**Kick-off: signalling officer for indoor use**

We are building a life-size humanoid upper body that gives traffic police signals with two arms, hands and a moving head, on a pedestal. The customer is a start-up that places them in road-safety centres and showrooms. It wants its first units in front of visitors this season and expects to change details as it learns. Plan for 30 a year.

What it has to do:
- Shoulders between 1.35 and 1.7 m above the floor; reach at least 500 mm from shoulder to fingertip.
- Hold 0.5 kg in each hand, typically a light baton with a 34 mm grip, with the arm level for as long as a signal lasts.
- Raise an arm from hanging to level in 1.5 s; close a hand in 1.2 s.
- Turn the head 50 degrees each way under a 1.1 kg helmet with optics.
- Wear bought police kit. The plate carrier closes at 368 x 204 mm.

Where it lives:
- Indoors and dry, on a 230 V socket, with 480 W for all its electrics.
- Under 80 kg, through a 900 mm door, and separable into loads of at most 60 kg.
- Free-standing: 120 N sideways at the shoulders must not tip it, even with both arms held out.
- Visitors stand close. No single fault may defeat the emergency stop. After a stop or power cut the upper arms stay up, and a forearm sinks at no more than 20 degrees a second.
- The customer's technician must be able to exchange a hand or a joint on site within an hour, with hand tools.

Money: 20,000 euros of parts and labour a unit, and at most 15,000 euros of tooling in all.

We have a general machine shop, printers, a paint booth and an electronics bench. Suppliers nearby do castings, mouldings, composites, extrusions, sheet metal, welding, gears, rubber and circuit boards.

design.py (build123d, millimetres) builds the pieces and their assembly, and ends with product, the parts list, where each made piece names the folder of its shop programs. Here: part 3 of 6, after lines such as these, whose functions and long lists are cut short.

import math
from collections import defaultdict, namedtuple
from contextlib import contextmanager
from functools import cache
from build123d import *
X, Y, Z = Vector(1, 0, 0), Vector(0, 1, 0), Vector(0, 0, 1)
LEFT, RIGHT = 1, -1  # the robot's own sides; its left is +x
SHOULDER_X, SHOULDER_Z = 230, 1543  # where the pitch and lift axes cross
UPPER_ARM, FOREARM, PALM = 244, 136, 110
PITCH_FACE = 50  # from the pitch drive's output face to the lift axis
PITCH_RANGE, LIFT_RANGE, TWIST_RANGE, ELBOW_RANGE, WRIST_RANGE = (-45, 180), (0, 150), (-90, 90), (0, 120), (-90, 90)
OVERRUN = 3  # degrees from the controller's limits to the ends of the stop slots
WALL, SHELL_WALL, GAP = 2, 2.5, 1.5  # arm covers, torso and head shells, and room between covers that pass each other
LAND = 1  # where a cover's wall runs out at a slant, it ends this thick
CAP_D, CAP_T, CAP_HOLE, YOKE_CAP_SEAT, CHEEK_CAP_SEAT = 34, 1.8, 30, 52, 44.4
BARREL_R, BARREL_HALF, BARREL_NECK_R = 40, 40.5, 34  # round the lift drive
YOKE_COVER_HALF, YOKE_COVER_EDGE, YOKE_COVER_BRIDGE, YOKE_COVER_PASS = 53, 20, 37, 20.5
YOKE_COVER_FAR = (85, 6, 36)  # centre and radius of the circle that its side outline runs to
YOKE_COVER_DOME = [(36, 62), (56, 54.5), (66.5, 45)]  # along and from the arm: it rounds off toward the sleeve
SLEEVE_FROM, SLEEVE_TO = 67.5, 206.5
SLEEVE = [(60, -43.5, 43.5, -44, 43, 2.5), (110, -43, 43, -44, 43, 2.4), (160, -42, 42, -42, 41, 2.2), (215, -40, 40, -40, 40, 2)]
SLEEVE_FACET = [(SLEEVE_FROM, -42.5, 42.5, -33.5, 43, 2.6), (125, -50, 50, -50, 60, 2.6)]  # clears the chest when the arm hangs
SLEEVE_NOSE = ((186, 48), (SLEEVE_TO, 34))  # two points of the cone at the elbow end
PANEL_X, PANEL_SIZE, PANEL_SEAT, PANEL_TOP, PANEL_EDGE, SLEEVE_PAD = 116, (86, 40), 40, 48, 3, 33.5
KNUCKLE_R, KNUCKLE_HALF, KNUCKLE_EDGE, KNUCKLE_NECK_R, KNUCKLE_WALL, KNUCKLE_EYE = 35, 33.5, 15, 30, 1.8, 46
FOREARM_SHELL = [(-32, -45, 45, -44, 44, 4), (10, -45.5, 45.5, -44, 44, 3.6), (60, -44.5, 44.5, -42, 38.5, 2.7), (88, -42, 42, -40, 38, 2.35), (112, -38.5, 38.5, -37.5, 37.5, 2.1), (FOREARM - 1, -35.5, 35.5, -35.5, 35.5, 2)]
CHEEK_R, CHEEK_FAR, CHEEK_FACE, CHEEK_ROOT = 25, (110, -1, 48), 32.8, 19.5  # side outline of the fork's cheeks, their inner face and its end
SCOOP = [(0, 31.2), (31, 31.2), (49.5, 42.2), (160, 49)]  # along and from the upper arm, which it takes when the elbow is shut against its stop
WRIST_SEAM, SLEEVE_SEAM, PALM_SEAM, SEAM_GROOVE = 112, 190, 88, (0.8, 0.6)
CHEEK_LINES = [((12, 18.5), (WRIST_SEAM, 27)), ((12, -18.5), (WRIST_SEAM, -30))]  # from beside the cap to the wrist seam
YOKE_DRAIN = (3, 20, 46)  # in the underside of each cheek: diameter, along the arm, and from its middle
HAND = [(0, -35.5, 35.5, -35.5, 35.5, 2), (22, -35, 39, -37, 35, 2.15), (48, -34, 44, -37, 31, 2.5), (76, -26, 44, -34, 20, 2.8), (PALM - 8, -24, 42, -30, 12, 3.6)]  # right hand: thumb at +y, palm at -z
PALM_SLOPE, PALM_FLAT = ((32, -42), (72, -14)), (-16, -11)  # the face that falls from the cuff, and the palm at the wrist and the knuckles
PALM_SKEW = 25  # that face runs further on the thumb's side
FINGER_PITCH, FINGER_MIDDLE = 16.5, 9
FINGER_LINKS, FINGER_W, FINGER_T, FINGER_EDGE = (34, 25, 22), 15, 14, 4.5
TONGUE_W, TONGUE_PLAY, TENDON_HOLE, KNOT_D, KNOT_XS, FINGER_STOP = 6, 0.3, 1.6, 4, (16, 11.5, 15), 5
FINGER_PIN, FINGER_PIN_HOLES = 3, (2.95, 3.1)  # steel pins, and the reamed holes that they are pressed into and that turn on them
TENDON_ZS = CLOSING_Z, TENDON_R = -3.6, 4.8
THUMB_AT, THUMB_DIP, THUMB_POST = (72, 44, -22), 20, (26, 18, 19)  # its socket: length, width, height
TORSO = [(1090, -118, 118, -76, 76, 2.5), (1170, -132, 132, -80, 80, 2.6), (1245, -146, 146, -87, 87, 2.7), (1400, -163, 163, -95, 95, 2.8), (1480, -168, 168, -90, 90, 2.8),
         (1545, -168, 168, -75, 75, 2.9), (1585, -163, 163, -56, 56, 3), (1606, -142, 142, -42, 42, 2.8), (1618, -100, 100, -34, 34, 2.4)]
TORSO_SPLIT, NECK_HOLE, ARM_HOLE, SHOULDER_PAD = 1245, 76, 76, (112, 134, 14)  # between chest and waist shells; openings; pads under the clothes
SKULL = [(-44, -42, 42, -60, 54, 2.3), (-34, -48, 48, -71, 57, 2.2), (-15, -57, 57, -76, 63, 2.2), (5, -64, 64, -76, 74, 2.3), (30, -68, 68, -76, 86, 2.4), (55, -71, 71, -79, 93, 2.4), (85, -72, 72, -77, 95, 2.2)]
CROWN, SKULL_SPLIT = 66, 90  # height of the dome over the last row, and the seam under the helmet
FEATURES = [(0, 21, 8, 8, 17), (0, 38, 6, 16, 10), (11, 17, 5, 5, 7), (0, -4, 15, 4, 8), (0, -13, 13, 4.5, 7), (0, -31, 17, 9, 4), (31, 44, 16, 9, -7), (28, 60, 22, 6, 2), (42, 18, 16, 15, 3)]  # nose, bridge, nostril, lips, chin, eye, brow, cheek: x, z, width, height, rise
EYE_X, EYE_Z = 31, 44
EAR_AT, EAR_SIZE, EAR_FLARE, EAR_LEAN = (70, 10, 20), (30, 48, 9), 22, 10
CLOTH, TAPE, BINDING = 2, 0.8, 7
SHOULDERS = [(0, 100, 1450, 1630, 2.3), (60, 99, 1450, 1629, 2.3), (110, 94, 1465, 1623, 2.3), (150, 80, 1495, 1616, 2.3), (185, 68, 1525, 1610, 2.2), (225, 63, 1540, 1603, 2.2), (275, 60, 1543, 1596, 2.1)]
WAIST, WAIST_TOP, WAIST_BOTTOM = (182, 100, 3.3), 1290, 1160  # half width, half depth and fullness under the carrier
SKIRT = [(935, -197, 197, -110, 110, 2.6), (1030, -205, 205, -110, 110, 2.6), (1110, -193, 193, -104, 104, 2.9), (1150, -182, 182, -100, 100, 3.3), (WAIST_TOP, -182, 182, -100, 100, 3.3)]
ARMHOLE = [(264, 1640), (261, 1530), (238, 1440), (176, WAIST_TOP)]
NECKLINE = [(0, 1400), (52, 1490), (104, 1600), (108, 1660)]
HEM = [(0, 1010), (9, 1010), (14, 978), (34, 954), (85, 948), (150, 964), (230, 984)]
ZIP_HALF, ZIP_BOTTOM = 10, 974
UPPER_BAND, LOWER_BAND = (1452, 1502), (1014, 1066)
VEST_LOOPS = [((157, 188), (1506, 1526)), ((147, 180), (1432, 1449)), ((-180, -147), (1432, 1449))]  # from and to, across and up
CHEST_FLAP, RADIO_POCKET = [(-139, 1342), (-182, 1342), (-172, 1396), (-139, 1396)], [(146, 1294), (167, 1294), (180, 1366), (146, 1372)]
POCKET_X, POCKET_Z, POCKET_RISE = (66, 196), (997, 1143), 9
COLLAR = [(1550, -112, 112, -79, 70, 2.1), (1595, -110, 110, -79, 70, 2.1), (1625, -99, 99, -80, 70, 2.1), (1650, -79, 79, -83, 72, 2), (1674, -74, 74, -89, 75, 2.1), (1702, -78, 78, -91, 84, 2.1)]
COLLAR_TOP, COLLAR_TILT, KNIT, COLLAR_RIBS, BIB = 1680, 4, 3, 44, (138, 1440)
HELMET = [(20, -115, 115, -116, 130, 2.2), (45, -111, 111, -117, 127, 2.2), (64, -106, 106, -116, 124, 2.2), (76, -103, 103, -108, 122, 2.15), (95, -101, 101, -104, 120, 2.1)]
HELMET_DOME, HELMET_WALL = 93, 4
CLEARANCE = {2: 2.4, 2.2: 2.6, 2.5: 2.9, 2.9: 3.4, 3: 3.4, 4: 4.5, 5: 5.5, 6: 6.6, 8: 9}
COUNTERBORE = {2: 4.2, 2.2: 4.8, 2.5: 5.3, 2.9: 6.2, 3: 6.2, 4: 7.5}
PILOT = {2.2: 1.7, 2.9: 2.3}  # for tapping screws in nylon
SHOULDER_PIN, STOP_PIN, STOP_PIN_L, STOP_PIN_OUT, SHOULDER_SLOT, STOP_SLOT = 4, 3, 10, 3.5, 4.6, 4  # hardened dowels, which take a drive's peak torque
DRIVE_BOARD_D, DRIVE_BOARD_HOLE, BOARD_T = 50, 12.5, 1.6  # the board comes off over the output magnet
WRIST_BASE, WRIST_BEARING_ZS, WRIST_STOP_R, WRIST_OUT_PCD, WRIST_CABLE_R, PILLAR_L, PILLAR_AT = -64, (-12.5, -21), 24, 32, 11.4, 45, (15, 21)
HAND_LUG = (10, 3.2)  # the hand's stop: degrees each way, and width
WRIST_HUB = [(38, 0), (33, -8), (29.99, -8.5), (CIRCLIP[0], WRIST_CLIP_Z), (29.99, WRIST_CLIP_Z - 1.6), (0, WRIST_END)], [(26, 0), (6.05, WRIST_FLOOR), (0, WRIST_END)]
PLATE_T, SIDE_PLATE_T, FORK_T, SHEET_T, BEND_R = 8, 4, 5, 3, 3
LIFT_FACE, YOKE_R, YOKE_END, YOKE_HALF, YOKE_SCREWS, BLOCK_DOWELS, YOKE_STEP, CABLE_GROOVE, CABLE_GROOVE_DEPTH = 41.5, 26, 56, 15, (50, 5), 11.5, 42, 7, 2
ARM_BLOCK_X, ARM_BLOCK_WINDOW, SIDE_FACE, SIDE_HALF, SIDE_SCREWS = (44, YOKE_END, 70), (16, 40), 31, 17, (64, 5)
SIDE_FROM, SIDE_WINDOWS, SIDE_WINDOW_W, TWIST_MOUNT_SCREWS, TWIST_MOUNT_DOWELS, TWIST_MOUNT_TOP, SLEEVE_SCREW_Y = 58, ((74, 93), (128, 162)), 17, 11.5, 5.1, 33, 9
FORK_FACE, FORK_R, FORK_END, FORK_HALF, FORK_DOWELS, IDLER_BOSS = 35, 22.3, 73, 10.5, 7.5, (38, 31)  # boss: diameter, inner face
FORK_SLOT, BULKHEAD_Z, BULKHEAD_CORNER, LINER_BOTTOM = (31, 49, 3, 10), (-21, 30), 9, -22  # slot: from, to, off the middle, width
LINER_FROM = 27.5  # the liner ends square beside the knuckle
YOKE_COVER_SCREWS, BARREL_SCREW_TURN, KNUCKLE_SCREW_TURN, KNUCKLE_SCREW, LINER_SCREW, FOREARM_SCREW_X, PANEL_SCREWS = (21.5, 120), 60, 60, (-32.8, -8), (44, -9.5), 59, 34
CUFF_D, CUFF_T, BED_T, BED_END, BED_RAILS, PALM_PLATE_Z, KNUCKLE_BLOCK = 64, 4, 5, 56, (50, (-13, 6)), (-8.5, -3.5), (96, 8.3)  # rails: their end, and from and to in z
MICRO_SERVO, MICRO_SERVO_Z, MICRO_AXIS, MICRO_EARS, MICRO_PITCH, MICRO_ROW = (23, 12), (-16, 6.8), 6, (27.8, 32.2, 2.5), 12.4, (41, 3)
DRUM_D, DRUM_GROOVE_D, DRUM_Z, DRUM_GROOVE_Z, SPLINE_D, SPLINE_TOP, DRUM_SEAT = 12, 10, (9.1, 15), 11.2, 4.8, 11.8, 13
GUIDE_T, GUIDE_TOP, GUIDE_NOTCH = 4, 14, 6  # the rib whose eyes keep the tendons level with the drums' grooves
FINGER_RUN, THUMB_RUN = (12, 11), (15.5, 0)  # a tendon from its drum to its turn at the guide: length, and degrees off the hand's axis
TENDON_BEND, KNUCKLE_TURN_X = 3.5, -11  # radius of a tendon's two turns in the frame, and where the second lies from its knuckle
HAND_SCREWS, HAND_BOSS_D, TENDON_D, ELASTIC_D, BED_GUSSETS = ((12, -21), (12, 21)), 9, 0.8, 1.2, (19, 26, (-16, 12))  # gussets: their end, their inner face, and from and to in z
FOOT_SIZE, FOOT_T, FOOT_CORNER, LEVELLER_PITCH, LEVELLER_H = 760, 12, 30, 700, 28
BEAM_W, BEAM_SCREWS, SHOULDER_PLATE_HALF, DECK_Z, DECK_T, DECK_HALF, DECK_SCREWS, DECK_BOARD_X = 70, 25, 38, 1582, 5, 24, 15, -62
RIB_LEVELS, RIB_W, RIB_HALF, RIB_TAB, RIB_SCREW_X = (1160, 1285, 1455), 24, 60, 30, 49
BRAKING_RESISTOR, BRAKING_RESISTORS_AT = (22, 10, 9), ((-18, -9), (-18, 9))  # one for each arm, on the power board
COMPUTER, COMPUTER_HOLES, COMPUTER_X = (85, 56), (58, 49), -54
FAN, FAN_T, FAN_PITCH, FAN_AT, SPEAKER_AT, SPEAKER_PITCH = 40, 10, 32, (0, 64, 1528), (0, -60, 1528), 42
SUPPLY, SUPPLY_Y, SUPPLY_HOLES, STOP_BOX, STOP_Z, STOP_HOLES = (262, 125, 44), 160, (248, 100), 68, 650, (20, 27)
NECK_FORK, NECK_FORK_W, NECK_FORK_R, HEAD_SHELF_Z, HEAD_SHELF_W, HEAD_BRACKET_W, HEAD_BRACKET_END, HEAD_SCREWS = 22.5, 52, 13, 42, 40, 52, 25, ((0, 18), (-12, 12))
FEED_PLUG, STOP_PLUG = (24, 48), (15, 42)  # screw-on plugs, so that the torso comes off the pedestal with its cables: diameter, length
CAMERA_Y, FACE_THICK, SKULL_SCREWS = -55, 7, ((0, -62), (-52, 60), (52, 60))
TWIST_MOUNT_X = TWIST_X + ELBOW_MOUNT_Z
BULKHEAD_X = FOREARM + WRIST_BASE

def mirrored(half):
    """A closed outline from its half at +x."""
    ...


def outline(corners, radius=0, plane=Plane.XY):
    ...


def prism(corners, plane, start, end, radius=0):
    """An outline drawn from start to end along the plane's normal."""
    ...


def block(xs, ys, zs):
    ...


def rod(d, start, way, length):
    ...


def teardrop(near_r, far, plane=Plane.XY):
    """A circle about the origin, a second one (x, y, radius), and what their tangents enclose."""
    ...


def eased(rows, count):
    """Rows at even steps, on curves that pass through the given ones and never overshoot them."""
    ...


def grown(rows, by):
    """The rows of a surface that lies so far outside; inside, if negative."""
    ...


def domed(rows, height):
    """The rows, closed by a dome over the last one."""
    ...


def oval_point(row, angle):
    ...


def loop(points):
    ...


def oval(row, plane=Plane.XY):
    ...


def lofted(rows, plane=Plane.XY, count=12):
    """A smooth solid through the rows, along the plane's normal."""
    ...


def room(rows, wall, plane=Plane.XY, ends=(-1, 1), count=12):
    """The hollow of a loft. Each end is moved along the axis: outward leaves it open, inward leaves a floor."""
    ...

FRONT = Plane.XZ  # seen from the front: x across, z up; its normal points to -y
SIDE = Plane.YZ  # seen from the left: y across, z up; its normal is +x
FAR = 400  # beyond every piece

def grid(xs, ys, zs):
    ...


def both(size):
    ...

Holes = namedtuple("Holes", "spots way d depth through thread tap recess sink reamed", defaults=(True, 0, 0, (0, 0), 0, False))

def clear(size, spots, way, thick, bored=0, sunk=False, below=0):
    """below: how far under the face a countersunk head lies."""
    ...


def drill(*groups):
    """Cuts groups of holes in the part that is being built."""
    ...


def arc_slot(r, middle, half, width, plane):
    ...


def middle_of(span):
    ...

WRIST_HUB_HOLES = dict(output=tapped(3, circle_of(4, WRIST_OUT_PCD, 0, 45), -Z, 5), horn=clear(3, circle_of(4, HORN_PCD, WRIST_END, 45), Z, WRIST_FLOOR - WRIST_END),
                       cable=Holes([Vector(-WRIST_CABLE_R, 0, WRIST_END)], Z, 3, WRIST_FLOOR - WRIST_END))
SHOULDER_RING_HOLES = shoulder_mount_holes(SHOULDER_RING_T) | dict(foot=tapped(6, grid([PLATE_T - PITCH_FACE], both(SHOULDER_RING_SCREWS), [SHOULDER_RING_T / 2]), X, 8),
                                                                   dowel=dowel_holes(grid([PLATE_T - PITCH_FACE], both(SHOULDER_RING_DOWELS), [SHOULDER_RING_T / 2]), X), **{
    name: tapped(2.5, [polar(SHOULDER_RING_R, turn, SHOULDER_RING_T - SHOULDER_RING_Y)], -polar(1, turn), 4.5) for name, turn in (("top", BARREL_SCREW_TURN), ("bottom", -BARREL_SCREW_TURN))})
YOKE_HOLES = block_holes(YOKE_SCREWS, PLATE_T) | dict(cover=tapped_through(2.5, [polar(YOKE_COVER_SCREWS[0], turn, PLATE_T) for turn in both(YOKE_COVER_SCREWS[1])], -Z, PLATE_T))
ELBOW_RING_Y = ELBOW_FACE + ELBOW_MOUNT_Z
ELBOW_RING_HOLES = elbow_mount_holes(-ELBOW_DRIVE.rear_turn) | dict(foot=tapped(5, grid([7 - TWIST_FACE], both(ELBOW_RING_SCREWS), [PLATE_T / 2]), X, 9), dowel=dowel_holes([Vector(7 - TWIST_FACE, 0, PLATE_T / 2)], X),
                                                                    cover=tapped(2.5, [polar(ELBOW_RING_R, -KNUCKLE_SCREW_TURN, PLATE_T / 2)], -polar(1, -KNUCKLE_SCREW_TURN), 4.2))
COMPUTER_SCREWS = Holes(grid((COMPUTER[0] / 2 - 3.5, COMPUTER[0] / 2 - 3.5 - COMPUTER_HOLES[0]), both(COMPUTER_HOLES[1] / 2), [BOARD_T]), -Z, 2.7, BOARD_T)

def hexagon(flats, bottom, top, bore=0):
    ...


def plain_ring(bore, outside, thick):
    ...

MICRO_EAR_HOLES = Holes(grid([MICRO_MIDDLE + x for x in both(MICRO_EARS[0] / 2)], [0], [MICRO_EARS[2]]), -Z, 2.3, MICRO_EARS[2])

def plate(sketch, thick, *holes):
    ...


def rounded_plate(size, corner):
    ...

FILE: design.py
# ================================================================ bought units

def make_leveller():
    with BuildPart() as foot:
        revolve(outline([(0, -LEVELLER_H), (25, -LEVELLER_H), (25, 4 - LEVELLER_H), (13.6, -16.4), (11.5, -13.2), (4.6, -13.2), (4.6, -7), (6, -7), (6, 49), (5, 50), (0, 50)], plane=FRONT), Axis.Z)
        add(hexagon(17, -7, 0))
    return foot.part


SUPPLY_SCREWS = Holes(grid(both(SUPPLY_HOLES[0] / 2), both(SUPPLY_HOLES[1] / 2), [2]), -Z, 4.5, 2)


def make_supply():
    length, width, height = SUPPLY
    with BuildPart() as supply:
        extrude(rounded_plate((length, width), 3), amount=2)
        add(prism(mirrored([(width / 2, 2), (width / 2, height - 5), (width / 2 - 5, height)]), SIDE, 14 - length / 2, length / 2 - 14))
        for y in range(-45, 46, 15):
            add(block(both(length), (y - 3, y + 3), (height - 3, height)), mode=Mode.SUBTRACT)  # cooling ribs
        drill(SUPPLY_SCREWS)
    return supply.part


def round_plug(d, length):
    """With its coupling nut on z = 0."""
    with BuildPart() as plug:
        revolve(outline([(0, 0), (d / 2, 0), (d / 2, 0.3 * length), (0.42 * d, 0.3 * length), (0.42 * d, 0.8 * length), (0.3 * d, length), (0, length)], plane=FRONT), Axis.Z)
    return plug.part


def make_feed_plug():
    return round_plug(*FEED_PLUG)


def make_stop_plug():
    return round_plug(*STOP_PLUG)


def make_earth_tag():
    with BuildPart() as tag:
        add(plain_ring(5.3, 10, 0.8))
        add(block((-12, -4), both(2), (0, 0.8)))
        add(block((-12, -7), both(2), (0, 4)))
    return tag.part


def make_mains_plug():
    with BuildPart() as plug:
        add(prism([(0, -8), (22, -17), (38, -17), (38, 17), (22, 17), (0, 8)], Plane.XY, 0, 24, 3))
        for y, z in ((-7, 8), (7, 8), (0, 18)):
            add(block((37, 56), (y - 0.75, y + 0.75), (z - 3, z + 3)))
    return plug.part


STOP_BOX_SCREWS = Holes([Vector(-side * STOP_HOLES[0], side * STOP_HOLES[1], 2.5) for side in both(1)], -Z, 4.5, 2.5)


def make_stop_box():
    with BuildPart() as box:
        extrude(rounded_plate((STOP_BOX, STOP_BOX), 5), amount=27)
        extrude(Pos(0, 0, 2.5) * rounded_plate((STOP_BOX - 5, STOP_BOX - 5), 3.75), amount=27, mode=Mode.SUBTRACT)
        add(rod(18, (0, 1 - STOP_BOX / 2, 13.5), -Y, 7))  # M12 socket
        drill(STOP_BOX_SCREWS)
    return box.part


def make_stop_lid():
    with BuildPart() as lid:
        extrude(Pos(0, 0, 27) * rounded_plate((STOP_BOX, STOP_BOX), 5), amount=26)
        fillet(lid.edges().group_by(Axis.Z)[-1], 2)
        extrude(Pos(0, 0, 27) * rounded_plate((STOP_BOX - 5, STOP_BOX - 5), 3.75), amount=23.5, mode=Mode.SUBTRACT)
        add(rod(29.5, (0, 0, 53), Z, 11))  # collar
        add(block(both(15), both(20), (12, 51)))  # contact blocks
        add(rod(18.3, (0, 0, 64), -Z, 11), mode=Mode.SUBTRACT)
    return lid.part


def make_stop_button():
    with BuildPart() as button:
        add(rod(40, (0, 0, 73), Z, 19))
        fillet(button.edges().group_by(Axis.Z)[-1], 9.5)
        add(rod(18, (0, 0, 58), Z, 15))
    return button.part


def make_braking_resistor():
    length, width, height = BRAKING_RESISTOR
    return plate(rounded_plate((length, width), 1), height)


def make_computer():
    length, width = COMPUTER
    with BuildPart() as computer:
        extrude(rounded_plate(COMPUTER, 3), amount=BOARD_T)
        for y, wide in ((-18, 16), (1, 14), (19, 14)):
            add(block((-length / 2 - 2, 18 - length / 2), (y - wide / 2, y + wide / 2), (BOARD_T, 16)))  # network and USB sockets
        add(block((-15, 35), (width / 2 - 6, width / 2 - 1), (BOARD_T, 10)))  # pin header
        add(block((-4, 28), (-15, 15), (BOARD_T, 12)))  # heat sink
        for x in range(-2, 26, 5):
            add(block((x, x + 3), (-15, 15), (5, 12)), mode=Mode.SUBTRACT)
        drill(COMPUTER_SCREWS)
    return computer.part


FAN_SCREWS = Holes(grid(both(FAN_PITCH / 2), both(FAN_PITCH / 2), [FAN_T]), -Z, 3.4, FAN_T)


def make_fan_frame():
    with BuildPart() as frame:
        extrude(rounded_plate((FAN, FAN), 3.4), amount=FAN_T)
        add(rod(FAN - 2.4, (0, 0, 0), Z, FAN_T), mode=Mode.SUBTRACT)
        add(rod(FAN / 2, (0, 0, 0), Z, 2))
        with PolarLocations(FAN * 0.36, 3, -90):
            Box(FAN / 4 + 1, 3.4, 2, align=(Align.CENTER, Align.CENTER, Align.MIN))
        drill(FAN_SCREWS)
    return frame.part


def make_fan_rotor():
    with BuildPart() as rotor:
        add(rod(FAN / 2, (0, 0, 2.2), Z, FAN_T - 2.6))
        with PolarLocations(FAN * 0.33, 7):
            with Locations(Pos(0, 0, 6) * Rot(38, 0, 0)):
                Box(FAN * 0.22, 9, 0.8)
    return rotor.part


SPEAKER_SCREWS = Holes(grid(both(SPEAKER_PITCH / 2), both(SPEAKER_PITCH / 2), [1]), -Z, 3.4, 1)


def make_speaker():
    """The front of its flange lies on z = 0, and the magnet above."""
    with BuildPart() as speaker:
        extrude(rounded_plate((52, 52), 5), amount=1)
        revolve(outline([(0, 0), (23.4, 0), (23.4, 1), (22, 19), (19, 19), (19, 22), (20, 22), (20, 30), (19, 30), (19, 33), (0, 33)], plane=FRONT), Axis.Z)
        revolve(outline([(0, 0), (21, 0), (8.6, 14), (0, 11)], plane=FRONT), Axis.Z, mode=Mode.SUBTRACT)  # cone
        drill(SPEAKER_SCREWS)
    return speaker.part


def make_camera():
    with BuildPart() as camera:
        Box(14, 14, 3, align=(Align.CENTER, Align.CENTER, Align.MAX))
        add(rod(8, (0, 0, 0), Z, 8))
    return camera.part


# ================================================================ covers, sintered in nylon
# A body's argument is how far outside the skin it lies; less a wall, it is the room inside.

def rounded_slab(sketch, half, edge):
    """A side outline drawn across y, with its edges rounded."""
    slab = Solid.extrude(Pos(0, -half, 0) * sketch.face(), Y * 2 * half)
    return slab.fillet(edge, [e for e in slab.edges() if abs(abs(e.center().Y) - half) < 0.01])


def upright(body, z, height):
    """A body's outline at a level, drawn so far up and down: it trims a feather edge to a land."""
    level = (body & Face.make_rect(FAR, FAR, Plane.XY.offset(z))).face()
    return Solid.extrude(Pos(0, 0, -height) * level, Z * 2 * height)


def yoke_cover_body(by):
    x, z, far_r = YOKE_COVER_FAR
    slab = rounded_slab(teardrop(BARREL_R + by, (x, z, far_r + by), FRONT), YOKE_COVER_HALF + by, YOKE_COVER_EDGE + by)
    start, middle, end = (Vector(x, r + by * 1.1) for x, r in YOKE_COVER_DOME)
    rim = [end - X * LAND, end] if by else [end]
    with BuildSketch() as dome:
        with BuildLine():
            ThreePointArc(start, middle, rim[0])
            Polyline(*rim, (end.X, 0), (-FAR, 0), (-FAR, start.Y), start)
        make_face()
    return slab & Solid.revolve(dome.face(), 360, Axis.X)


def sleeve_body(by):
    """The upper arm: one loft, with a facet at the shoulder and a cone at the elbow."""
    past = 1 if by else 0
    (x0, *near), (x1, *far) = grown(SLEEVE_FACET, by)
    facet = [(x0 - past, *near), (x1, *far), (FAR, *far)]
    r0, r1 = SLEEVE_NOSE
    nose = outline([(0, 0), (0, r0[1] + 20), (r0[0] - 38, r0[1] + 20), (r1[0] + past, r1[1] + by * 1.2), (r1[0] + past, 0)])
    return lofted(grown(SLEEVE, by), SIDE, 6) & Solid.make_loft([oval(row, SIDE) for row in facet], ruled=True) & Solid.revolve(nose.face(), 360, Axis.X)


def knuckle_ball(by):
    barrel = rod(2 * (KNUCKLE_R + by), (0, -KNUCKLE_HALF - by, 0), Y, 2 * (KNUCKLE_HALF + by))
    return barrel.fillet(KNUCKLE_EDGE + by, barrel.edges().filter_by(GeomType.CIRCLE))


def knuckle_body(by):
    return knuckle_ball(by) + Rot(40, 0, 0) * rod(2 * (KNUCKLE_NECK_R + by), (0, 0, 0), -X, UPPER_ARM - SLEEVE_TO - 1 - by)


def scoop(by):
    """The room that the upper arm takes in the forearm when the elbow is shut against its stop."""
    profile = outline([(0, 0), *((x, r - by) for x, r in SCOOP), (SCOOP[-1][0], 0)])
    return Rot(0, 180 - ELBOW_RANGE[1] - OVERRUN, 0) * Rot(-90, 0, 0) * Solid.revolve(profile.face(), 360, Axis.X)


def forearm_side(by):
    x, z, far_r = CHEEK_FAR
    return Solid.extrude(teardrop(CHEEK_R + by, (x, z, far_r + by), FRONT.offset(FAR / 2)).face(), Y * FAR) + block((x, FAR), (-FAR / 2, FAR / 2), (-far_r - by, far_r + by))


@cache
def forearm_body(by):
    rows = grown(FOREARM_SHELL, by)
    return (lofted([*rows[:-1], (rows[-1][0] + (1 if by else 0), *rows[-1][1:])], SIDE, 10) & forearm_side(by)) - scoop(by)


@cache
def hand_body(by):
    """The right hand's cuff and palm."""
    rows = grown(HAND, by)
    past = 1 if by else 0
    (x0, z0), (x1, z1) = PALM_SLOPE
    slope = prism([(2 * x0 - x1, 2 * z0 - z1 - by * 1.2), (3 * x1 - 2 * x0, 3 * z1 - 2 * z0 - by * 1.2), (FAR, -FAR), (2 * x0 - x1, -FAR)], FRONT, -100, 100)
    skew = Pos(x1, FINGER_MIDDLE, 0) * Rot(0, 0, -PALM_SKEW) * Pos(-x1, -FINGER_MIDDLE, 0)
    near, far = PALM_FLAT
    palm = prism([(0, near - by), (2 * PALM, 2 * far - near - by), (2 * PALM, -FAR), (0, -FAR)], FRONT, -100, 100)
    return lofted([(rows[0][0] - past, *rows[0][1:]), *rows[1:-1], (rows[-1][0] + by, *rows[-1][1:])], SIDE, 8) - (skew * slope & palm)


def link_holes(k):
    """Through the tongue of a finger's root, middle or tip, and through its fork."""
    across = lambda x, d, width: Holes([Vector(x, width / 2, 0)], -Y, d, width, reamed=True)
    tongue = across(0, FINGER_PIN_HOLES[1], TONGUE_W)
    return [tongue, across(FINGER_LINKS[k], FINGER_PIN_HOLES[0], FINGER_W)] if k < len(FINGER_LINKS) - 1 else [tongue]


def finger_link(k):
    """A tongue at the near end; at the far end a rounded tip, or a fork whose square back stops the next link when it is straight."""
    length, tip, r = FINGER_LINKS[k], k == len(FINGER_LINKS) - 1, FINGER_T / 2
    root = r + 0.5
    with BuildPart() as link:
        with BuildSketch(SIDE.offset(root)):
            RectangleRounded(FINGER_W, FINGER_T, FINGER_EDGE)
        extrude(amount=length - (root if tip else 0.2))
        if tip:
            fillet(link.faces().sort_by(Axis.X)[-1].edges(), FINGER_EDGE - 0.1)
        else:
            with BuildSketch(FRONT):
                with Locations((length / 2, 0)):
                    SlotCenterToCenter(length, FINGER_T + 0.02)
                Rectangle(length + root, FINGER_STOP, align=(Align.MIN, Align.MIN))
            extrude(amount=FINGER_W, both=True, mode=Mode.INTERSECT)
            add(block((length - root, FAR), (-TONGUE_W / 2 - TONGUE_PLAY, TONGUE_W / 2 + TONGUE_PLAY), (-r - 1, r + 1)), mode=Mode.SUBTRACT)
        with BuildSketch(FRONT):
            Circle(r - 0.5)
            Rectangle(root + 1, FINGER_T - 1, align=(Align.MIN, Align.CENTER))
        extrude(amount=TONGUE_W / 2, both=True)
        with BuildSketch(FRONT):  # the tendons ride in a groove round the tongue
            with Locations((root, 0)):
                Rectangle(2 * root, 2 * root, align=(Align.MAX, Align.CENTER))
            Circle(TENDON_R - ELASTIC_D / 2, mode=Mode.SUBTRACT)
            Rectangle(2 * root, root, align=(Align.CENTER, Align.MAX))
            Circle(-CLOSING_Z - 0.5, mode=Mode.SUBTRACT)
            with Locations((0, middle_of(TENDON_ZS))):
                Rectangle(root, TENDON_R - CLOSING_Z - 2, align=(Align.MIN, Align.CENTER), mode=Mode.SUBTRACT)
        extrude(amount=TENDON_HOLE / 2 + 0.1, both=True, mode=Mode.SUBTRACT)
        for z in TENDON_ZS:
            add(rod(TENDON_HOLE, (root - 1, 0, z), X, (KNOT_XS[k] if tip else length - root + 1) - root + 1), mode=Mode.SUBTRACT)
        add(rod(KNOT_D, (KNOT_XS[k], 0, -r - 1), Z, FINGER_T - 0.2), mode=Mode.SUBTRACT)  # room for a knot
        drill(*link_holes(k))
    return link.part


def make_finger_root():
    return finger_link(0)


def make_finger_middle():
    return finger_link(1)


def make_finger_tip():
    return finger_link(2)


@cache
def skull(by):
    return lofted(domed(grown(SKULL, by), CROWN + by), count=18)


def face_relief(x, z):
    return sum(rise * math.exp(-((abs(x) - u) / width) ** 2 - ((z - v) / height) ** 2) for u, v, width, height, rise in FEATURES)


@cache
def head_body(top):
    """The skull up to a height, with the face raised on it."""
    rows = eased(domed(SKULL, CROWN), 200)
    turns = [270 + 180 * (0.3 * t + 0.7 * t**3) for t in (k / 22 - 1 for k in range(44))]
    rings, count = [], 40
    for k in range(count + 1):
        z = SKULL[0][0] + (top - SKULL[0][0]) * k / count
        low, high = next((a, b) for a, b in zip(rows, rows[1:]) if b[0] >= z)
        row = [u + (v - u) * (z - low[0]) / (high[0] - low[0]) for u, v in zip(low, high)]
        points = [oval_point(row, turn) for turn in turns]
        rings.append(loop([p - Y * face_relief(p.X, z) * (p.Y < 0) for p in points]))
    return Solid.make_loft(rings)


def ear(side):
    length, height, thick = EAR_SIZE
    x, y, z = EAR_AT
    with BuildPart() as shell:
        with BuildSketch(SIDE):
            Ellipse(length / 2, height / 2)
        extrude(amount=thick / 2, both=True)
        fillet(shell.edges().filter_by(GeomType.ELLIPSE), 3)
        with BuildSketch(SIDE.offset(side * thick / 2)):
            Ellipse(length / 2 - 5, height / 2 - 6)
        extrude(amount=-side * 3, mode=Mode.SUBTRACT)
    return Pos(side * x, y, z) * Rot(0, side * EAR_LEAN, -side * EAR_FLARE) * shell.part


def seat_holes(size, spots, way, floor):
    """A screw's hole through a floor that lies at the spots, and the well over it that reaches the skin."""
    well = 60
    return Holes([Vector(spot) - way * (well + floor) for spot in spots], way, CLEARANCE[size], well + floor, recess=({2.5: 5.4, 4: 9}.get(size) or COUNTERBORE[size], well))


def bosses(holes, d):
    return [rod(d, spot, holes.way, holes.depth) for spot in holes.spots]


def half_space(way):
    return Solid.make_box(8 * FAR, 8 * FAR, 4 * FAR, Plane(Plane((0, 0, 0), z_dir=way).from_local_coords((-4 * FAR, -4 * FAR, 0)), z_dir=way))


def ring_seam(rows, x):
    """What a groove round a loft takes away."""
    width, depth = SEAM_GROOVE
    _, *row = min(eased(grown(rows, -depth), 200), key=lambda row: abs(row[0] - x))
    return block((x, x + width), both(FAR), both(FAR)) - Solid.extrude(Face(oval((x - 1, *row), SIDE)), X * 3)


def cap_seat(side, seat):
    return [rod(CAP_D + 0.2, (0, side * seat, 0), side * Y, 10), rod(CAP_HOLE, (0, side * (seat - 3), 0), side * Y, 10)]


def make_joint_cap():
    with BuildPart() as cap:
        Cylinder(CAP_D / 2, CAP_T, align=(Align.CENTER, Align.CENTER, Align.MIN))
        fillet(cap.edges().group_by(Axis.Z)[-1], 0.8)
    return cap.part


BARREL_SEAT = seat_holes(2.5, [Vector(spot.X, 0, spot.Y) for spot in SHOULDER_RING_HOLES["top"].spots], Vector(SHOULDER_RING_HOLES["top"].way.X, 0, SHOULDER_RING_HOLES["top"].way.Y), 1.5)


def make_barrel_cover():
    """Half of the cover round a lift drive and its foot."""
    with BuildPart() as cover:
        add(rod(2 * BARREL_R, (0, -BARREL_HALF, 0), Y, 2 * BARREL_HALF))
        chamfer(cover.edges().filter_by(GeomType.CIRCLE), 1)
        add(rod(2 * BARREL_NECK_R, (0, 0, 0), -X, PITCH_FACE - 0.5))
        hollow = rod(2 * (BARREL_R - WALL), (0, -FAR / 2, 0), Y, FAR) + rod(2 * (BARREL_NECK_R - WALL), (0, 0, 0), -X, FAR)
        add(hollow.cut(*bosses(BARREL_SEAT, 7)), mode=Mode.SUBTRACT)
        split(bisect_by=Plane.XY)
        drill(BARREL_SEAT)
    return cover.part


def yoke_seats(side):
    return seat_holes(2.5, [Vector(spot.X, side * (LIFT_FACE + PLATE_T), spot.Y) for spot in YOKE_HOLES["cover"].spots], -side * Y, 1.5)


def yoke_cover(side):
    """A cheek over the yoke plate, and half the bridge between the cheeks."""
    between = lambda end, half: block((-FAR, end), both(half), both(FAR))
    with BuildPart() as cover:
        add(yoke_cover_body(0) & half_space(side * Y))
        add(yoke_cover_body(-WALL).cut(between(YOKE_COVER_BRIDGE + WALL, LIFT_FACE), *bosses(yoke_seats(side), 7)), mode=Mode.SUBTRACT)
        add([between(YOKE_COVER_BRIDGE, LIFT_FACE), block((0, ARM_BLOCK_X[0]), both(LIFT_FACE), both(YOKE_COVER_PASS)), rod(2 * (BARREL_R + GAP), (0, -LIFT_FACE, 0), Y, 2 * LIFT_FACE), *cap_seat(side, YOKE_CAP_SEAT)], mode=Mode.SUBTRACT)
        drill(yoke_seats(side), Holes([Vector(YOKE_DRAIN[1], side * YOKE_DRAIN[2], 0)], -Z, YOKE_DRAIN[0], FAR))
    return cover.part


def make_driven_yoke_cover():
    return yoke_cover(-1)


def make_idler_yoke_cover():
    return yoke_cover(1)


SLEEVE_SEATS = seat_holes(3, grid([TWIST_MOUNT_X + PLATE_T / 2], both(SLEEVE_SCREW_Y), [TWIST_MOUNT_TOP]), -Z, 3)
PANEL_SEATS = seat_holes(2.9, grid([PANEL_X + x for x in both(PANEL_SCREWS)], [0], [PANEL_SEAT]), -Z, 3)


def panel_outline(grow, z):
    return Pos(PANEL_X, 0, z) * rounded_plate([size + 2 * grow for size in PANEL_SIZE], 6 + grow)


def make_sleeve():
    pads = [Solid.extrude(panel_outline(2, PANEL_SEAT - WALL).face(), Z * 20), *(rod(9, (spot.X, 0, SLEEVE_PAD), Z, 20) for spot in PANEL_SEATS.spots), *bosses(SLEEVE_SEATS, 9)]
    guides = [block((SLEEVE_FROM + 2, SLEEVE_FROM + 10), sorted((side * (SIDE_FACE + SIDE_PLATE_T + 0.15), side * FAR)), (z - 2, z + 2)) for side in both(1) for z in both(11)]  # ride on the side plates
    with BuildPart() as sleeve:
        add(sleeve_body(0))
        add(sleeve_body(-WALL).cut(*pads, *guides), mode=Mode.SUBTRACT)
        add(ring_seam(SLEEVE, SLEEVE_SEAM), mode=Mode.SUBTRACT)
        extrude(panel_outline(0.2, PANEL_SEAT), amount=10, mode=Mode.SUBTRACT)
        extrude(Pos(PANEL_X, 0, PANEL_SEAT) * rounded_plate((2 * PANEL_SCREWS - 14, PANEL_SIZE[1] - 12), 4), amount=-8, mode=Mode.SUBTRACT)  # reaches the loom's loop behind the twist drive
        drill(SLEEVE_SEATS, Holes([Vector(spot.X, 0, PANEL_SEAT) for spot in PANEL_SEATS.spots], -Z, PILOT[2.9], PANEL_SEAT - SLEEVE_PAD))
    return sleeve.part


def make_arm_panel():
    with BuildPart() as panel:
        extrude(panel_outline(0, PANEL_SEAT), amount=PANEL_TOP - PANEL_SEAT)
        fillet(panel.edges().group_by(Axis.Z)[-1], PANEL_EDGE)
        add(Solid.extrude(panel_outline(-WALL - 0.5, PANEL_SEAT).face(), Z * (PANEL_TOP - PANEL_SEAT - WALL)).cut(*bosses(PANEL_SEATS, 9)), mode=Mode.SUBTRACT)
        drill(PANEL_SEATS)
    return panel.part

KNUCKLE_SEAT = seat_holes(2.5, [Vector(spot.X, ELBOW_RING_Y + spot.Z, -spot.Y) for spot in ELBOW_RING_HOLES["cover"].spots], Vector(ELBOW_RING_HOLES["cover"].way.X, 0, -ELBOW_RING_HOLES["cover"].way.Y), 1.8)
KNUCKLE_TIE = seat_holes(2.2, [Vector(*KNUCKLE_SCREW, 0)], -Z, 3)


def knuckle_cover(side):
    """side: +1 for the half at the back of the elbow, which takes the screws."""
    posts = [rod(7, (*KNUCKLE_SCREW, -FAR / 2), Z, FAR), *bosses(KNUCKLE_SEAT, 7)]
    with BuildPart() as cover:
        add(knuckle_body(0) & half_space(side * Z))
        add(knuckle_body(-KNUCKLE_WALL).cut(*posts), mode=Mode.SUBTRACT)
        add([rod(KNUCKLE_EYE, (0, end * (KNUCKLE_HALF - 10), 0), end * Y, 20) for end in both(1)], mode=Mode.SUBTRACT)
        drill(*((KNUCKLE_SEAT, KNUCKLE_TIE) if side > 0 else (Holes([Vector(*KNUCKLE_SCREW, 0)], -Z, PILOT[2.2], 9),)))
    return cover.part


def make_outer_knuckle_cover():
    return knuckle_cover(1)


def make_inner_knuckle_cover():
    return knuckle_cover(-1)


def forearm_seats(side):
    face = side * (FORK_FACE + FORK_T)
    return dict(liner=seat_holes(2.2, [Vector(LINER_SCREW[0], face, LINER_SCREW[1])], -side * Y, 1.8), fork=seat_holes(2.5, [Vector(FOREARM_SCREW_X, face, 0)], -side * Y, 1.8))


def liner_zone(grow):
    return block((0, BULKHEAD_X), both(CHEEK_FACE + grow), (LINER_BOTTOM - grow, 10))


def forearm_cover(side):
    seats = forearm_seats(side).values()
    width, depth = SEAM_GROOVE
    fork_way = Solid.extrude(teardrop(FORK_R + 0.5, (FORK_END, 0, FORK_HALF + 0.5), FRONT.offset(FORK_FACE)).face(), Y * 2 * FORK_FACE)
    with BuildPart() as cover:
        add(forearm_body(0) & half_space(side * Y))
        add(forearm_body(-WALL).cut(*(boss for seat in seats for boss in bosses(seat, 7.5))), mode=Mode.SUBTRACT)
        add([knuckle_ball(GAP), block((-FAR, CHEEK_ROOT), both(CHEEK_FACE), both(FAR)), fork_way, liner_zone(0), *cap_seat(side, CHEEK_CAP_SEAT)], mode=Mode.SUBTRACT)
        add(block((-FAR, CHEEK_ROOT + 1), both(CHEEK_FACE + 1), both(FAR)) & forearm_side(-WALL - 0.05), mode=Mode.SUBTRACT)
        add(upright(scoop(0), LINER_BOTTOM - LAND, 2 * LAND), mode=Mode.SUBTRACT)
        for (x0, z0), (x1, z1) in CHEEK_LINES:
            line = prism([(x0, z0), (x1 + width / 2, z1), (x1 + width / 2, z1 + width), (x0, z0 + width)], FRONT, *sorted((-side * 15, -side * 60)))
            add(line - lofted(grown(FOREARM_SHELL, 0.1 - depth), SIDE, 10), mode=Mode.SUBTRACT)
        add(ring_seam(FOREARM_SHELL, WRIST_SEAM), mode=Mode.SUBTRACT)
        drill(*seats)
    return cover.part


def make_driven_forearm_cover():
    return forearm_cover(1)


def make_idler_forearm_cover():
    return forearm_cover(-1)


def make_elbow_liner():
    """The floor of the scoop, between the fork plates; a piece of its own, so that the covers can pass them."""
    x, z = LINER_SCREW
    with BuildPart() as liner:
        add(scoop(-WALL) - knuckle_ball(GAP))
        neck = liner.faces().filter_by(GeomType.CYLINDER).sort_by(SortBy.AREA)[-1]
        fillet([edge for edge in neck.edges() if edge.geom_type not in (GeomType.LINE, GeomType.CIRCLE)], 0.4 * LAND)
        add(liner_zone(-0.3) & upright(scoop(-WALL), LINER_BOTTOM + 0.3 + LAND, KNUCKLE_R), mode=Mode.INTERSECT)
        add(rod(6.5, (x, -FORK_FACE, z), Y, 2 * FORK_FACE))
        add(scoop(0), mode=Mode.SUBTRACT)
        add(block((-FAR, LINER_FROM), both(FAR), both(FAR)), mode=Mode.SUBTRACT)
        drill(*(Holes([Vector(x, side * FORK_FACE, z)], -side * Y, PILOT[2.2], 9) for side in both(1)))
    return liner.part


# ================================================================ hands; the right one is drawn, and the left is its mirror image

THUMB_PLACE = Pos(THUMB_AT) * Rot(0, THUMB_DIP, 0)
FINGER_YS = [FINGER_MIDDLE + (k - 1.5) * FINGER_PITCH for k in range(4)]
MICRO_YS = [MICRO_ROW[1] + (k - 2) * MICRO_PITCH for k in range(5)]
CUFF_HOLES = clear(3, [Vector(CUFF_T, spot.X, spot.Y) for spot in WRIST_HUB_HOLES["output"].spots], -X, CUFF_T)
HAND_SEATS = seat_holes(2.9, [Vector(x, y, 0) for x, y in HAND_SCREWS], -Z, 3)
KNUCKLE_BLOCK_SEAT = seat_holes(2.2, [Vector(KNUCKLE_BLOCK[0] + 2.8, FINGER_MIDDLE, KNUCKLE_BLOCK[1])], -Z, 1.5)
PALM_SEAT = seat_holes(2.2, [Vector(KNUCKLE_BLOCK_SEAT.spots[0].X, middle_of(FINGER_YS[:2]), -KNUCKLE_BLOCK[1])], Z, 1.5)


def hand_pin_holes(side=RIGHT):
    """The knuckle pin slides through two knuckles and is pressed into the other two; like every pin of a hand, it can be driven out."""
    half = 1.5 * FINGER_PITCH + FINGER_W / 2
    knuckles = [Holes([Vector(PALM, -side * (FINGER_MIDDLE - end * half), 0)], -side * end * Y, d, half - 0.6, False, reamed=True) for end, d in zip(both(1), FINGER_PIN_HOLES)]
    return [*knuckles, Holes([Vector(THUMB_AT[0], -side * (THUMB_AT[1] + FINGER_W / 2), THUMB_AT[2])], side * Y, FINGER_PIN_HOLES[0], FINGER_W, reamed=True)]


def knuckle_fork():
    return Pos(-FINGER_LINKS[1], 0, 0) * make_finger_middle() & block((-FINGER_T / 2 - 2, FAR), both(FAR), both(FAR))


def thumb_slot(grow):
    """Where the thumb's socket passes through the palm cover."""
    length, width, height = THUMB_POST
    near, far = ((THUMB_PLACE * Pos(x, 0, -height / 2)).position + Vector(end * grow, 0, -grow) for end, x in ((-1, -length), (1, FINGER_T)))
    return prism([(near.X, near.Z), (far.X, far.Z), (far.X, 0), (near.X, 0)], FRONT, -FAR, -THUMB_AT[1] + width / 2 + grow)


def tendon_way(hand, drum, run, knuckle):
    """A closing tendon's line in the frame: level from its drum to the guide, down, and out at its knuckle."""
    length, skew = run
    level = [drum * Rot(0, 0, hand * skew) * Pos(x, -hand * (DRUM_GROOVE_D + TENDON_D) / 2, DRUM_GROOVE_Z) for x in (0, length)]
    out = [knuckle * Pos(x, 0, CLOSING_Z) for x in (KNUCKLE_TURN_X, -FINGER_T / 2)]
    with BuildLine() as way:
        FilletPolyline(*(corner.position for corner in level + out), radius=TENDON_BEND)
    return way.wire()


def hand_frame():
    length, width, height = THUMB_POST
    start, half = KNUCKLE_BLOCK
    root, x, servos = FINGER_T / 2 + 0.5, MICRO_ROW[0], (MICRO_YS[0] - MICRO_PITCH / 2, MICRO_YS[-1] + MICRO_PITCH / 2)
    socket, window = block((-length, -root), both(width / 2), both(height / 2)), (x + MICRO_AXIS - MICRO_SERVO[0] - 0.3, x + MICRO_AXIS + 0.3)
    knuckles = [*((FINGER_RUN, Pos(PALM, finger, 0)) for finger in FINGER_YS), (THUMB_RUN, THUMB_PLACE)]
    ways = [tendon_way(RIGHT, Pos(x, servo, 0), *knuckle) for servo, knuckle in zip(MICRO_YS, knuckles)]
    with BuildPart() as frame:
        add(block((CUFF_T, BED_END), both(FAR), (-BED_T, 0)))
        add([block((CUFF_T, BED_RAILS[0]), rail, BED_RAILS[1]) for rail in ((-FAR, servos[0]), (servos[1], FAR))])
        add([block((CUFF_T, BED_GUSSETS[0]), sorted((side * BED_GUSSETS[1], side * FAR)), BED_GUSSETS[2]) for side in both(1)])
        add(block((CUFF_T, window[0]), (servos[1] - WALL, FAR), (BED_RAILS[1][0], 0)))  # backs the thumb side's rail where the cuff narrows
        add(block((BED_END - 3, BED_END), (FINGER_YS[0] - 6, FAR), (PALM_PLATE_Z[0], 0)))
        add(block((BED_END - 3, start), (FINGER_YS[0] - 6, FINGER_YS[-1] + 5), PALM_PLATE_Z))
        add([block((BED_END - 3, start), (edge - 1, edge + 1), (PALM_PLATE_Z[0], 0)) for edge in (FINGER_YS[0] - 5, FINGER_YS[-1] + 4)])  # ribs
        add(block((BED_END - GUIDE_T, BED_END), (MICRO_YS[0], FAR), (0, GUIDE_TOP)))  # guide
        add(hand_body(-WALL - 0.3), mode=Mode.INTERSECT)
        add(rod(CUFF_D, (0, 0, 0), X, CUFF_T))
        add(rod(WRIST_HUB[1][0][0] - 0.3, (0, 0, 0), -X, 2))
        extrude(arc_slot(WRIST_STOP_R, 90, *HAND_LUG, SIDE), amount=STOP_PIN_OUT, dir=-X)
        add(block((start, PALM - root), (FINGER_YS[0] - FINGER_W / 2, FINGER_YS[-1] + FINGER_W / 2), both(half)))
        add([Pos(PALM, finger, 0) * knuckle_fork() for finger in FINGER_YS])
        add((hand_body(0) & thumb_slot(0)) - THUMB_PLACE * block((-root, FAR), both(width / 2 + 1), (-FAR, height / 2)))
        add([THUMB_PLACE * socket.fillet(5, socket.edges().group_by(Axis.X)[0] + socket.edges().filter_by(Axis.X)), THUMB_PLACE * knuckle_fork()])
        add(THUMB_PLACE * block((5 - length, -root - 4), (-width, 2.5), (-TENDON_R - 2, 11)), mode=Mode.SUBTRACT)  # way of the thumb's tendons
        add(block(window, servos, both(FAR)), mode=Mode.SUBTRACT)
        with BuildSketch(SIDE.offset(BED_END)):  # the cuff's screws and their key pass the guide
            with Locations(*((spot.Y, spot.Z + GUIDE_NOTCH / 2) for spot in CUFF_HOLES.spots if spot.Z > 0)):
                SlotCenterToCenter(GUIDE_NOTCH, GUIDE_NOTCH, rotation=90)
        extrude(amount=-GUIDE_T, mode=Mode.SUBTRACT)
        for way in ways:
            with BuildSketch(Plane(way @ 0, z_dir=way % 0)):
                Circle(TENDON_HOLE / 2)
            sweep(path=way, mode=Mode.SUBTRACT)
        drill(*hand_pin_holes(), CUFF_HOLES, Holes([Vector(-2, 0, 0)], X, 19, 2 + CUFF_T + 6),
              Holes([Vector(x + ear.X, servo, 0) for ear in MICRO_EAR_HOLES.spots for servo in MICRO_YS], -Z, PILOT[2.2], BED_T), clear(2.9, [Vector(*spot, 0) for spot in HAND_SCREWS], -Z, BED_T),
              *(Holes([Vector(seat.spots[0].X, seat.spots[0].Y, -seat.way.Z * half)], seat.way, PILOT[2.2], 7) for seat in (KNUCKLE_BLOCK_SEAT, PALM_SEAT)), Holes(grid([start], FINGER_YS, [TENDON_R]), X, TENDON_HOLE, PALM - start - root),
              Holes([(THUMB_PLACE * Pos(-root, 0, TENDON_R)).position], -Plane(THUMB_PLACE).x_dir, TENDON_HOLE, 5))
    return frame.part


def palm_seams():
    """A groove across the palm, and one from it to each gap between the fingers."""
    (width, depth), (near, far) = SEAM_GROOVE, PALM_FLAT
    with BuildPart() as grooves:
        with BuildSketch(Plane((0, 0, near + depth), x_dir=(PALM, 0, far - near), z_dir=(near - far, 0, PALM))):
            with Locations((PALM_SEAM, 0)):
                Rectangle(width, FAR)
            with Locations(*((PALM_SEAM, y + FINGER_PITCH / 2) for y in FINGER_YS[:-1])):
                Rectangle(PALM - PALM_SEAM, width, align=(Align.MIN, Align.CENTER))
        extrude(amount=-WALL)
    return grooves.part


def hand_cover(side):
    """side: +1 for the back, which takes the screws; -1 for the palm."""
    start, half = KNUCKLE_BLOCK
    posts = [rod(HAND_BOSS_D, (x, y, 0 if side > 0 else -BED_T), side * Z, FAR) for x, y in HAND_SCREWS] + (bosses(KNUCKLE_BLOCK_SEAT, 8) if side > 0 else [])
    with BuildPart() as cover:
        add(hand_body(0) & half_space(side * Z))
        add(hand_body(-WALL).cut(*posts, block((start, FAR), both(FAR), both(FAR))), mode=Mode.SUBTRACT)
        add(block((start - 0.3, FAR), both(FAR), both(half)), mode=Mode.SUBTRACT)
        if side > 0:
            add(block((start - 0.3, FAR), both(FAR), (half, half + 2 * LAND)) - upright(hand_body(0), half + LAND, 2 * LAND), mode=Mode.SUBTRACT)
            drill(HAND_SEATS, KNUCKLE_BLOCK_SEAT)
        else:
            add(thumb_slot(0.3), mode=Mode.SUBTRACT)
            add(palm_seams(), mode=Mode.SUBTRACT)
            drill(PALM_SEAT, Holes([Vector(x, y, -BED_T) for x, y in HAND_SCREWS], -Z, PILOT[2.9], 10))
    return cover.part


def left_handed(piece):
    with BuildPart() as left:
        add(mirror(piece, Plane.XZ, mode=Mode.PRIVATE))
    return left.part


@cache
def make_right_hand_frame():
    return hand_frame()


@cache
def make_right_back_cover():
    return hand_cover(1)


@cache
def make_right_palm_cover():
    return hand_cover(-1)


def make_left_hand_frame():
    return left_handed(make_right_hand_frame())


def make_left_back_cover():
    return left_handed(make_right_back_cover())


def make_left_palm_cover():
    return left_handed(make_right_palm_cover())


# ================================================================ trunk shells and head

@cache
def trunk():
    return lofted(TORSO, count=16), room(TORSO, SHELL_WALL, ends=(-1, -SHELL_WALL), count=16)


def shell_seats(side, levels):
    return seat_holes(4, grid(both(RIB_SCREW_X), [side * RIB_HALF], levels), -side * Y, 3)


def trunk_shell(side, span, levels, unit=None):
    """side: -1 in front. unit: the place, screw pitch and depth, and opening of the loudspeaker or fan that it carries."""
    outer, inner = trunk()
    posts = bosses(shell_seats(side, levels), 14)
    with BuildPart() as shell:
        add(outer & block(both(FAR), sorted((0, side * FAR)), span))
        if unit:
            at, pitch, deep, opening = unit
            screws = Holes([Vector(at) + spot for spot in grid(both(pitch / 2), [0], both(pitch / 2))], side * Y, PILOT[2.9], deep)
            posts += [rod(7, spot, side * Y, 40) for spot in screws.spots]
            x0, x1, half = SHOULDER_PAD
            add([(shoulders(-KNIT) & block(sorted((end * x0, end * x1)), sorted((0, side * half)), (DECK_Z, FAR * 5))) for end in both(1)])
        add(inner.cut(*posts), mode=Mode.SUBTRACT)
        drill(shell_seats(side, levels))
        if unit:
            drill(screws)
            with BuildSketch(Plane(at, x_dir=X, z_dir=side * Y)):  # grille
                with GridLocations(5.5, 0, opening // 6, 1):
                    SlotOverall(opening - 6, 3, rotation=90)
            extrude(amount=40, mode=Mode.SUBTRACT)
            add([rod(ARM_HOLE, (-FAR, 0, SHOULDER_Z), X, 2 * FAR), rod(NECK_HOLE, (0, 0, DECK_Z), Z, 100)], mode=Mode.SUBTRACT)
    return shell.part


def make_chest_shell():
    return trunk_shell(-1, (TORSO_SPLIT, 2000), RIB_LEVELS[1:], (SPEAKER_AT, SPEAKER_PITCH, 9.5, 40))


def make_back_shell():
    return trunk_shell(1, (TORSO_SPLIT, 2000), RIB_LEVELS[1:], (FAN_AT, FAN_PITCH, 7, 34))


def make_waist_shell():
    return trunk_shell(-1, (0, TORSO_SPLIT - 0.3), RIB_LEVELS[:1])


HEAD_SEATS = clear(3, grid(*HEAD_SCREWS, [HEAD_SHELF_Z + 3]), -Z, 3)
SKULL_SEATS = seat_holes(2.9, [Vector(x, y, SKULL_SPLIT) for x, y in SKULL_SCREWS], -Z, 3)


def make_head():
    hollow = room([(z, x0, x1, y0 + FACE_THICK, y1, n) for z, x0, x1, y0, y1, n in SKULL], SHELL_WALL, ends=(-1, SKULL_SPLIT - SKULL[-1][0] + 1))
    shelf = block(both(FAR), both(HEAD_SHELF_W / 2), (HEAD_SHELF_Z, HEAD_SHELF_Z + 3))
    webs = [block(both(FAR), (y - 1, y + 1), (HEAD_SHELF_Z, HEAD_SHELF_Z + 14)) for y in both(HEAD_SHELF_W / 2 - 1)]
    sockets = [block((x - 8, x + 8), (-FAR, CAMERA_Y), (EYE_Z - 8, EYE_Z + 8)) for x in both(EYE_X)]
    with BuildPart() as head:
        add([head_body(SKULL_SPLIT), ear(LEFT), ear(RIGHT)])
        add(hollow.cut(shelf, *webs, *sockets, *(rod(14, (x, y, SKULL_SPLIT + 2), -Z, 14) for x, y in SKULL_SCREWS)), mode=Mode.SUBTRACT)
        drill(HEAD_SEATS, Holes(grid(both(EYE_X), [CAMERA_Y], [EYE_Z]), -Y, 8.2, 30), Holes([Vector(x, y, SKULL_SPLIT) for x, y in SKULL_SCREWS], -Z, PILOT[2.9], 9))
    return head.part


def make_skull_cap():
    with BuildPart() as cap:
        add(skull(0) & block(both(FAR), both(FAR), (SKULL_SPLIT, FAR)))
        add(skull(-SHELL_WALL).cut(*bosses(SKULL_SEATS, 11), *(rod(19, (x, y, 0), Z, SKULL_SPLIT + 3) for x, y in SKULL_SCREWS[:1]), rod(14, (0, SKULL_SCREWS[0][1] - 8, 0), Z, SKULL_SPLIT + 3)), mode=Mode.SUBTRACT)
        drill(SKULL_SEATS)
    return cap.part


# ================================================================ clothes and kit, all bought

@cache
def shoulders(by):
    """All that lies within so much of the inside of the vest's upper part."""
    arches = []
    for x, half, spring, top, n in eased([(-row[0], *row[1:]) for row in SHOULDERS[:0:-1]] + SHOULDERS, 17):
        half, top, bottom = half + by, top + by, WAIST_TOP - 20 - by
        points = [SIDE.from_local_coords(oval_point((x, -half, half, 2 * spring - top, top, n), 15 * k)) for k in range(13)]
        arch = Edge.make_spline(points, [Z, -Z], parameters=list(range(13)))
        corners = [points[-1], Vector(x, -half, bottom), Vector(x, half, bottom), points[0]]
        arches.append(Wire([arch, *(Edge.make_line(a, b) for a, b in zip(corners, corners[1:]))]))
    return Solid.make_loft(arches)


@cache
def skirt(by):
    return lofted([(z, x0 - by, x1 + by, y0 - by, y1 + by, n) for z, x0, x1, y0, y1, n in SKIRT], count=14)


@cache
def waist(by, bottom=1100, top=1520):
    a, b, n = WAIST
    return Solid.extrude(Face(oval((bottom, -a - by, a + by, -b - by, b + by, n))), Z * (top - bottom))


@cache
def helmet(by):
    return lofted(domed(grown(HELMET, by), HELMET_DOME + by), count=20)


def layer(surface, inner, outer, within):
    """What lies between two offsets of a surface, inside a trimming solid."""
    return (surface(outer) & within) - surface(inner)


def shifted(line, du, dv):
    return [(u + du if u else 0, v + dv) for u, v in line]


def vest_trim(inset):
    """The vest's upper part from the front, so far inside its armholes."""
    return prism(mirrored(shifted(ARMHOLE, -inset, 0)), FRONT, -FAR, FAR)


def neck_opening(outset):
    half = shifted(NECKLINE, outset, 0)
    return prism(mirrored(half), FRONT, -20, FAR) + prism(mirrored([(half[2][0], half[2][1] - outset), half[3]]), FRONT, -FAR, -20)


def hem_trim(rise):
    """All above the hem, which is slit at the zip in front and plain at the back."""
    edge = shifted(HEM, rise / 2, rise)
    top = [(HEM[-1][0] + rise, WAIST_TOP - 0.1)]
    return prism(mirrored(edge + top), FRONT, 0, FAR) + prism(mirrored(edge[4:] + top), FRONT, -FAR, 0)


def make_vest_yoke():
    with BuildPart() as yoke:
        add(layer(shoulders, 0, CLOTH, vest_trim(BINDING) - neck_opening(BINDING)))
        for patch in (*(block(xs, (-FAR, 0), zs) for xs, zs in VEST_LOOPS), prism(CHEST_FLAP, FRONT, 0, FAR, 3)):
            add(layer(shoulders, CLOTH / 2, 2 * CLOTH, patch))
    return yoke.part


def make_radio_pocket():
    with BuildPart() as pocket:
        add(layer(shoulders, CLOTH, POCKET_RISE, prism(RADIO_POCKET, FRONT, 0, FAR, 4)))
    return pocket.part


def make_vest_skirt():
    with BuildPart() as panel:
        add(layer(skirt, 0, CLOTH, hem_trim(BINDING)))
    return panel.part


def make_armhole_binding():
    with BuildPart() as binding:
        add(layer(shoulders, 0, CLOTH + TAPE, prism(ARMHOLE + shifted(ARMHOLE, -BINDING, 0)[::-1], FRONT, -FAR, FAR)))
    return binding.part


def make_neck_binding():
    with BuildPart() as binding:
        add(layer(shoulders, 0, CLOTH + TAPE, neck_opening(BINDING) - neck_opening(0)))
    return binding.part


def make_hem_binding():
    with BuildPart() as binding:
        add(layer(skirt, 0, CLOTH + TAPE, hem_trim(0) - hem_trim(BINDING)))
    return binding.part


def make_vest_zip():
    with BuildPart() as tape:
        add(layer(skirt, CLOTH + TAPE, 2 * (CLOTH + TAPE), block((-ZIP_HALF, ZIP_HALF), (-FAR, 0), (ZIP_BOTTOM, WAIST_BOTTOM))))
        add(layer(skirt, CLOTH, CLOTH + TAPE + 0.5, block((-ZIP_HALF + 1, ZIP_HALF - 1), (-FAR, 0), (HEM[0][1] + 2 * BINDING, WAIST_BOTTOM - 1))))
    return tape.part


def make_chest_tape():
    """Reflective tape from the neckline to one armhole; turned about, it lies on the back."""
    with BuildPart() as tape:
        add(layer(shoulders, CLOTH, CLOTH + TAPE, (vest_trim(BINDING) & block((NECKLINE[1][0] + 2 * BINDING, FAR), (-FAR, FAR), UPPER_BAND))))
        add(block((0, FAR), (0, FAR), UPPER_BAND), mode=Mode.SUBTRACT)
    return tape.part


def make_chest_tape_mirrored():
    with BuildPart() as tape:
        add(mirror(make_chest_tape(), Plane.YZ, mode=Mode.PRIVATE))
    return tape.part


def pocket_outline(side, grow=0):
    (x0, x1), (z0, z1) = POCKET_X, POCKET_Z
    return prism([(side * x0, z0 - grow), (side * x1, z0 - grow), (side * x1, z1), (side * x0, z1)], FRONT, 0, FAR, 8)


def vest_pocket(side):
    with BuildPart() as pocket:
        add(layer(skirt, CLOTH, POCKET_RISE, pocket_outline(side)))
        add(layer(skirt, POCKET_RISE - 1, POCKET_RISE + CLOTH, block(sorted(side * (x + inset) for x, inset in zip(POCKET_X, (3, -3))), (-FAR, 0), (POCKET_Z[1] - 38, POCKET_Z[1] - 3))))  # flap
    return pocket.part


def make_left_pocket():
    return vest_pocket(LEFT)


def make_right_pocket():
    return vest_pocket(RIGHT)


def pocket_tape(side):
    with BuildPart() as tape:
        add(layer(skirt, POCKET_RISE, POCKET_RISE + TAPE, block(sorted((side * (POCKET_X[0] + 12), side * POCKET_X[1])), (-FAR, 0), LOWER_BAND)))
    return tape.part


def make_left_pocket_tape():
    return pocket_tape(LEFT)


def make_right_pocket_tape():
    return pocket_tape(RIGHT)


def front_tape(side):
    with BuildPart() as tape:
        add(layer(skirt, CLOTH, CLOTH + TAPE, block(sorted((side * (ZIP_HALF + 4), side * POCKET_X[0])), (-FAR, 0), LOWER_BAND)))
    return tape.part


def make_left_front_tape():
    return front_tape(LEFT)


def make_right_front_tape():
    return front_tape(RIGHT)


def make_back_tape():
    with BuildPart() as tape:
        add(layer(skirt, CLOTH, CLOTH + TAPE, block((-FAR, FAR), (-FAR, FAR), LOWER_BAND) - block((-POCKET_X[1], POCKET_X[1]), (-FAR, 0), LOWER_BAND)))
    return tape.part


@cache
def collar(by):
    return lofted(grown(COLLAR, by))


def ribbed_collar(depth):
    rings = []
    for row in eased(COLLAR, 12):
        groove = (row[0], *(row[i] - depth * (-1) ** i for i in range(1, 5)), row[5])
        rings.append(Wire.make_polygon([oval_point(groove if k % 2 else row, 90 + 180 * k / COLLAR_RIBS) for k in range(2 * COLLAR_RIBS)]))
    return Solid.make_loft(rings)


def under_collar_top():
    return Pos(0, 0, COLLAR_TOP) * Rot(COLLAR_TILT, 0, 0) * block((-FAR, FAR), (-FAR, FAR), (-FAR, 0))


def make_collar():
    """Knitted roll neck on a bib, which lies under the vest."""
    with BuildPart() as neck:
        add(ribbed_collar(1.4) & under_collar_top())
        add(shoulders(-KNIT / 2), mode=Mode.SUBTRACT)
        add(layer(shoulders, -KNIT, 0, block((-BIB[0], BIB[0]), (-FAR, FAR), (BIB[1], 2000))))
        add(collar(-KNIT), mode=Mode.SUBTRACT)
    return neck.part


def make_collar_zip():
    with BuildPart() as tape:
        add(layer(collar, 0, CLOTH, block((-3, 3), (-FAR, 0), (COLLAR[1][0] - 15, 2000)) & under_collar_top()))
    return tape.part


def make_bib_zip():
    with BuildPart() as tape:
        add(layer(shoulders, 0, CLOTH, block((-3, 3), (-FAR, 0), (BIB[1], COLLAR[1][0] - 16))) - collar(CLOTH))
    return tape.part


def make_zip_pull():
    with BuildPart() as pull:
        with BuildSketch(FRONT):
            Polygon((-2.5, 0), (-4.5, -34), (4.5, -34), (2.5, 0), align=None)
            fillet(vertices(), 2)
        extrude(amount=1.5, dir=-Y)
        with Locations((0, 0, -3)):
            Box(6, 4, 9, align=(Align.CENTER, Align.MAX, Align.CENTER))  # slider
    return pull.part
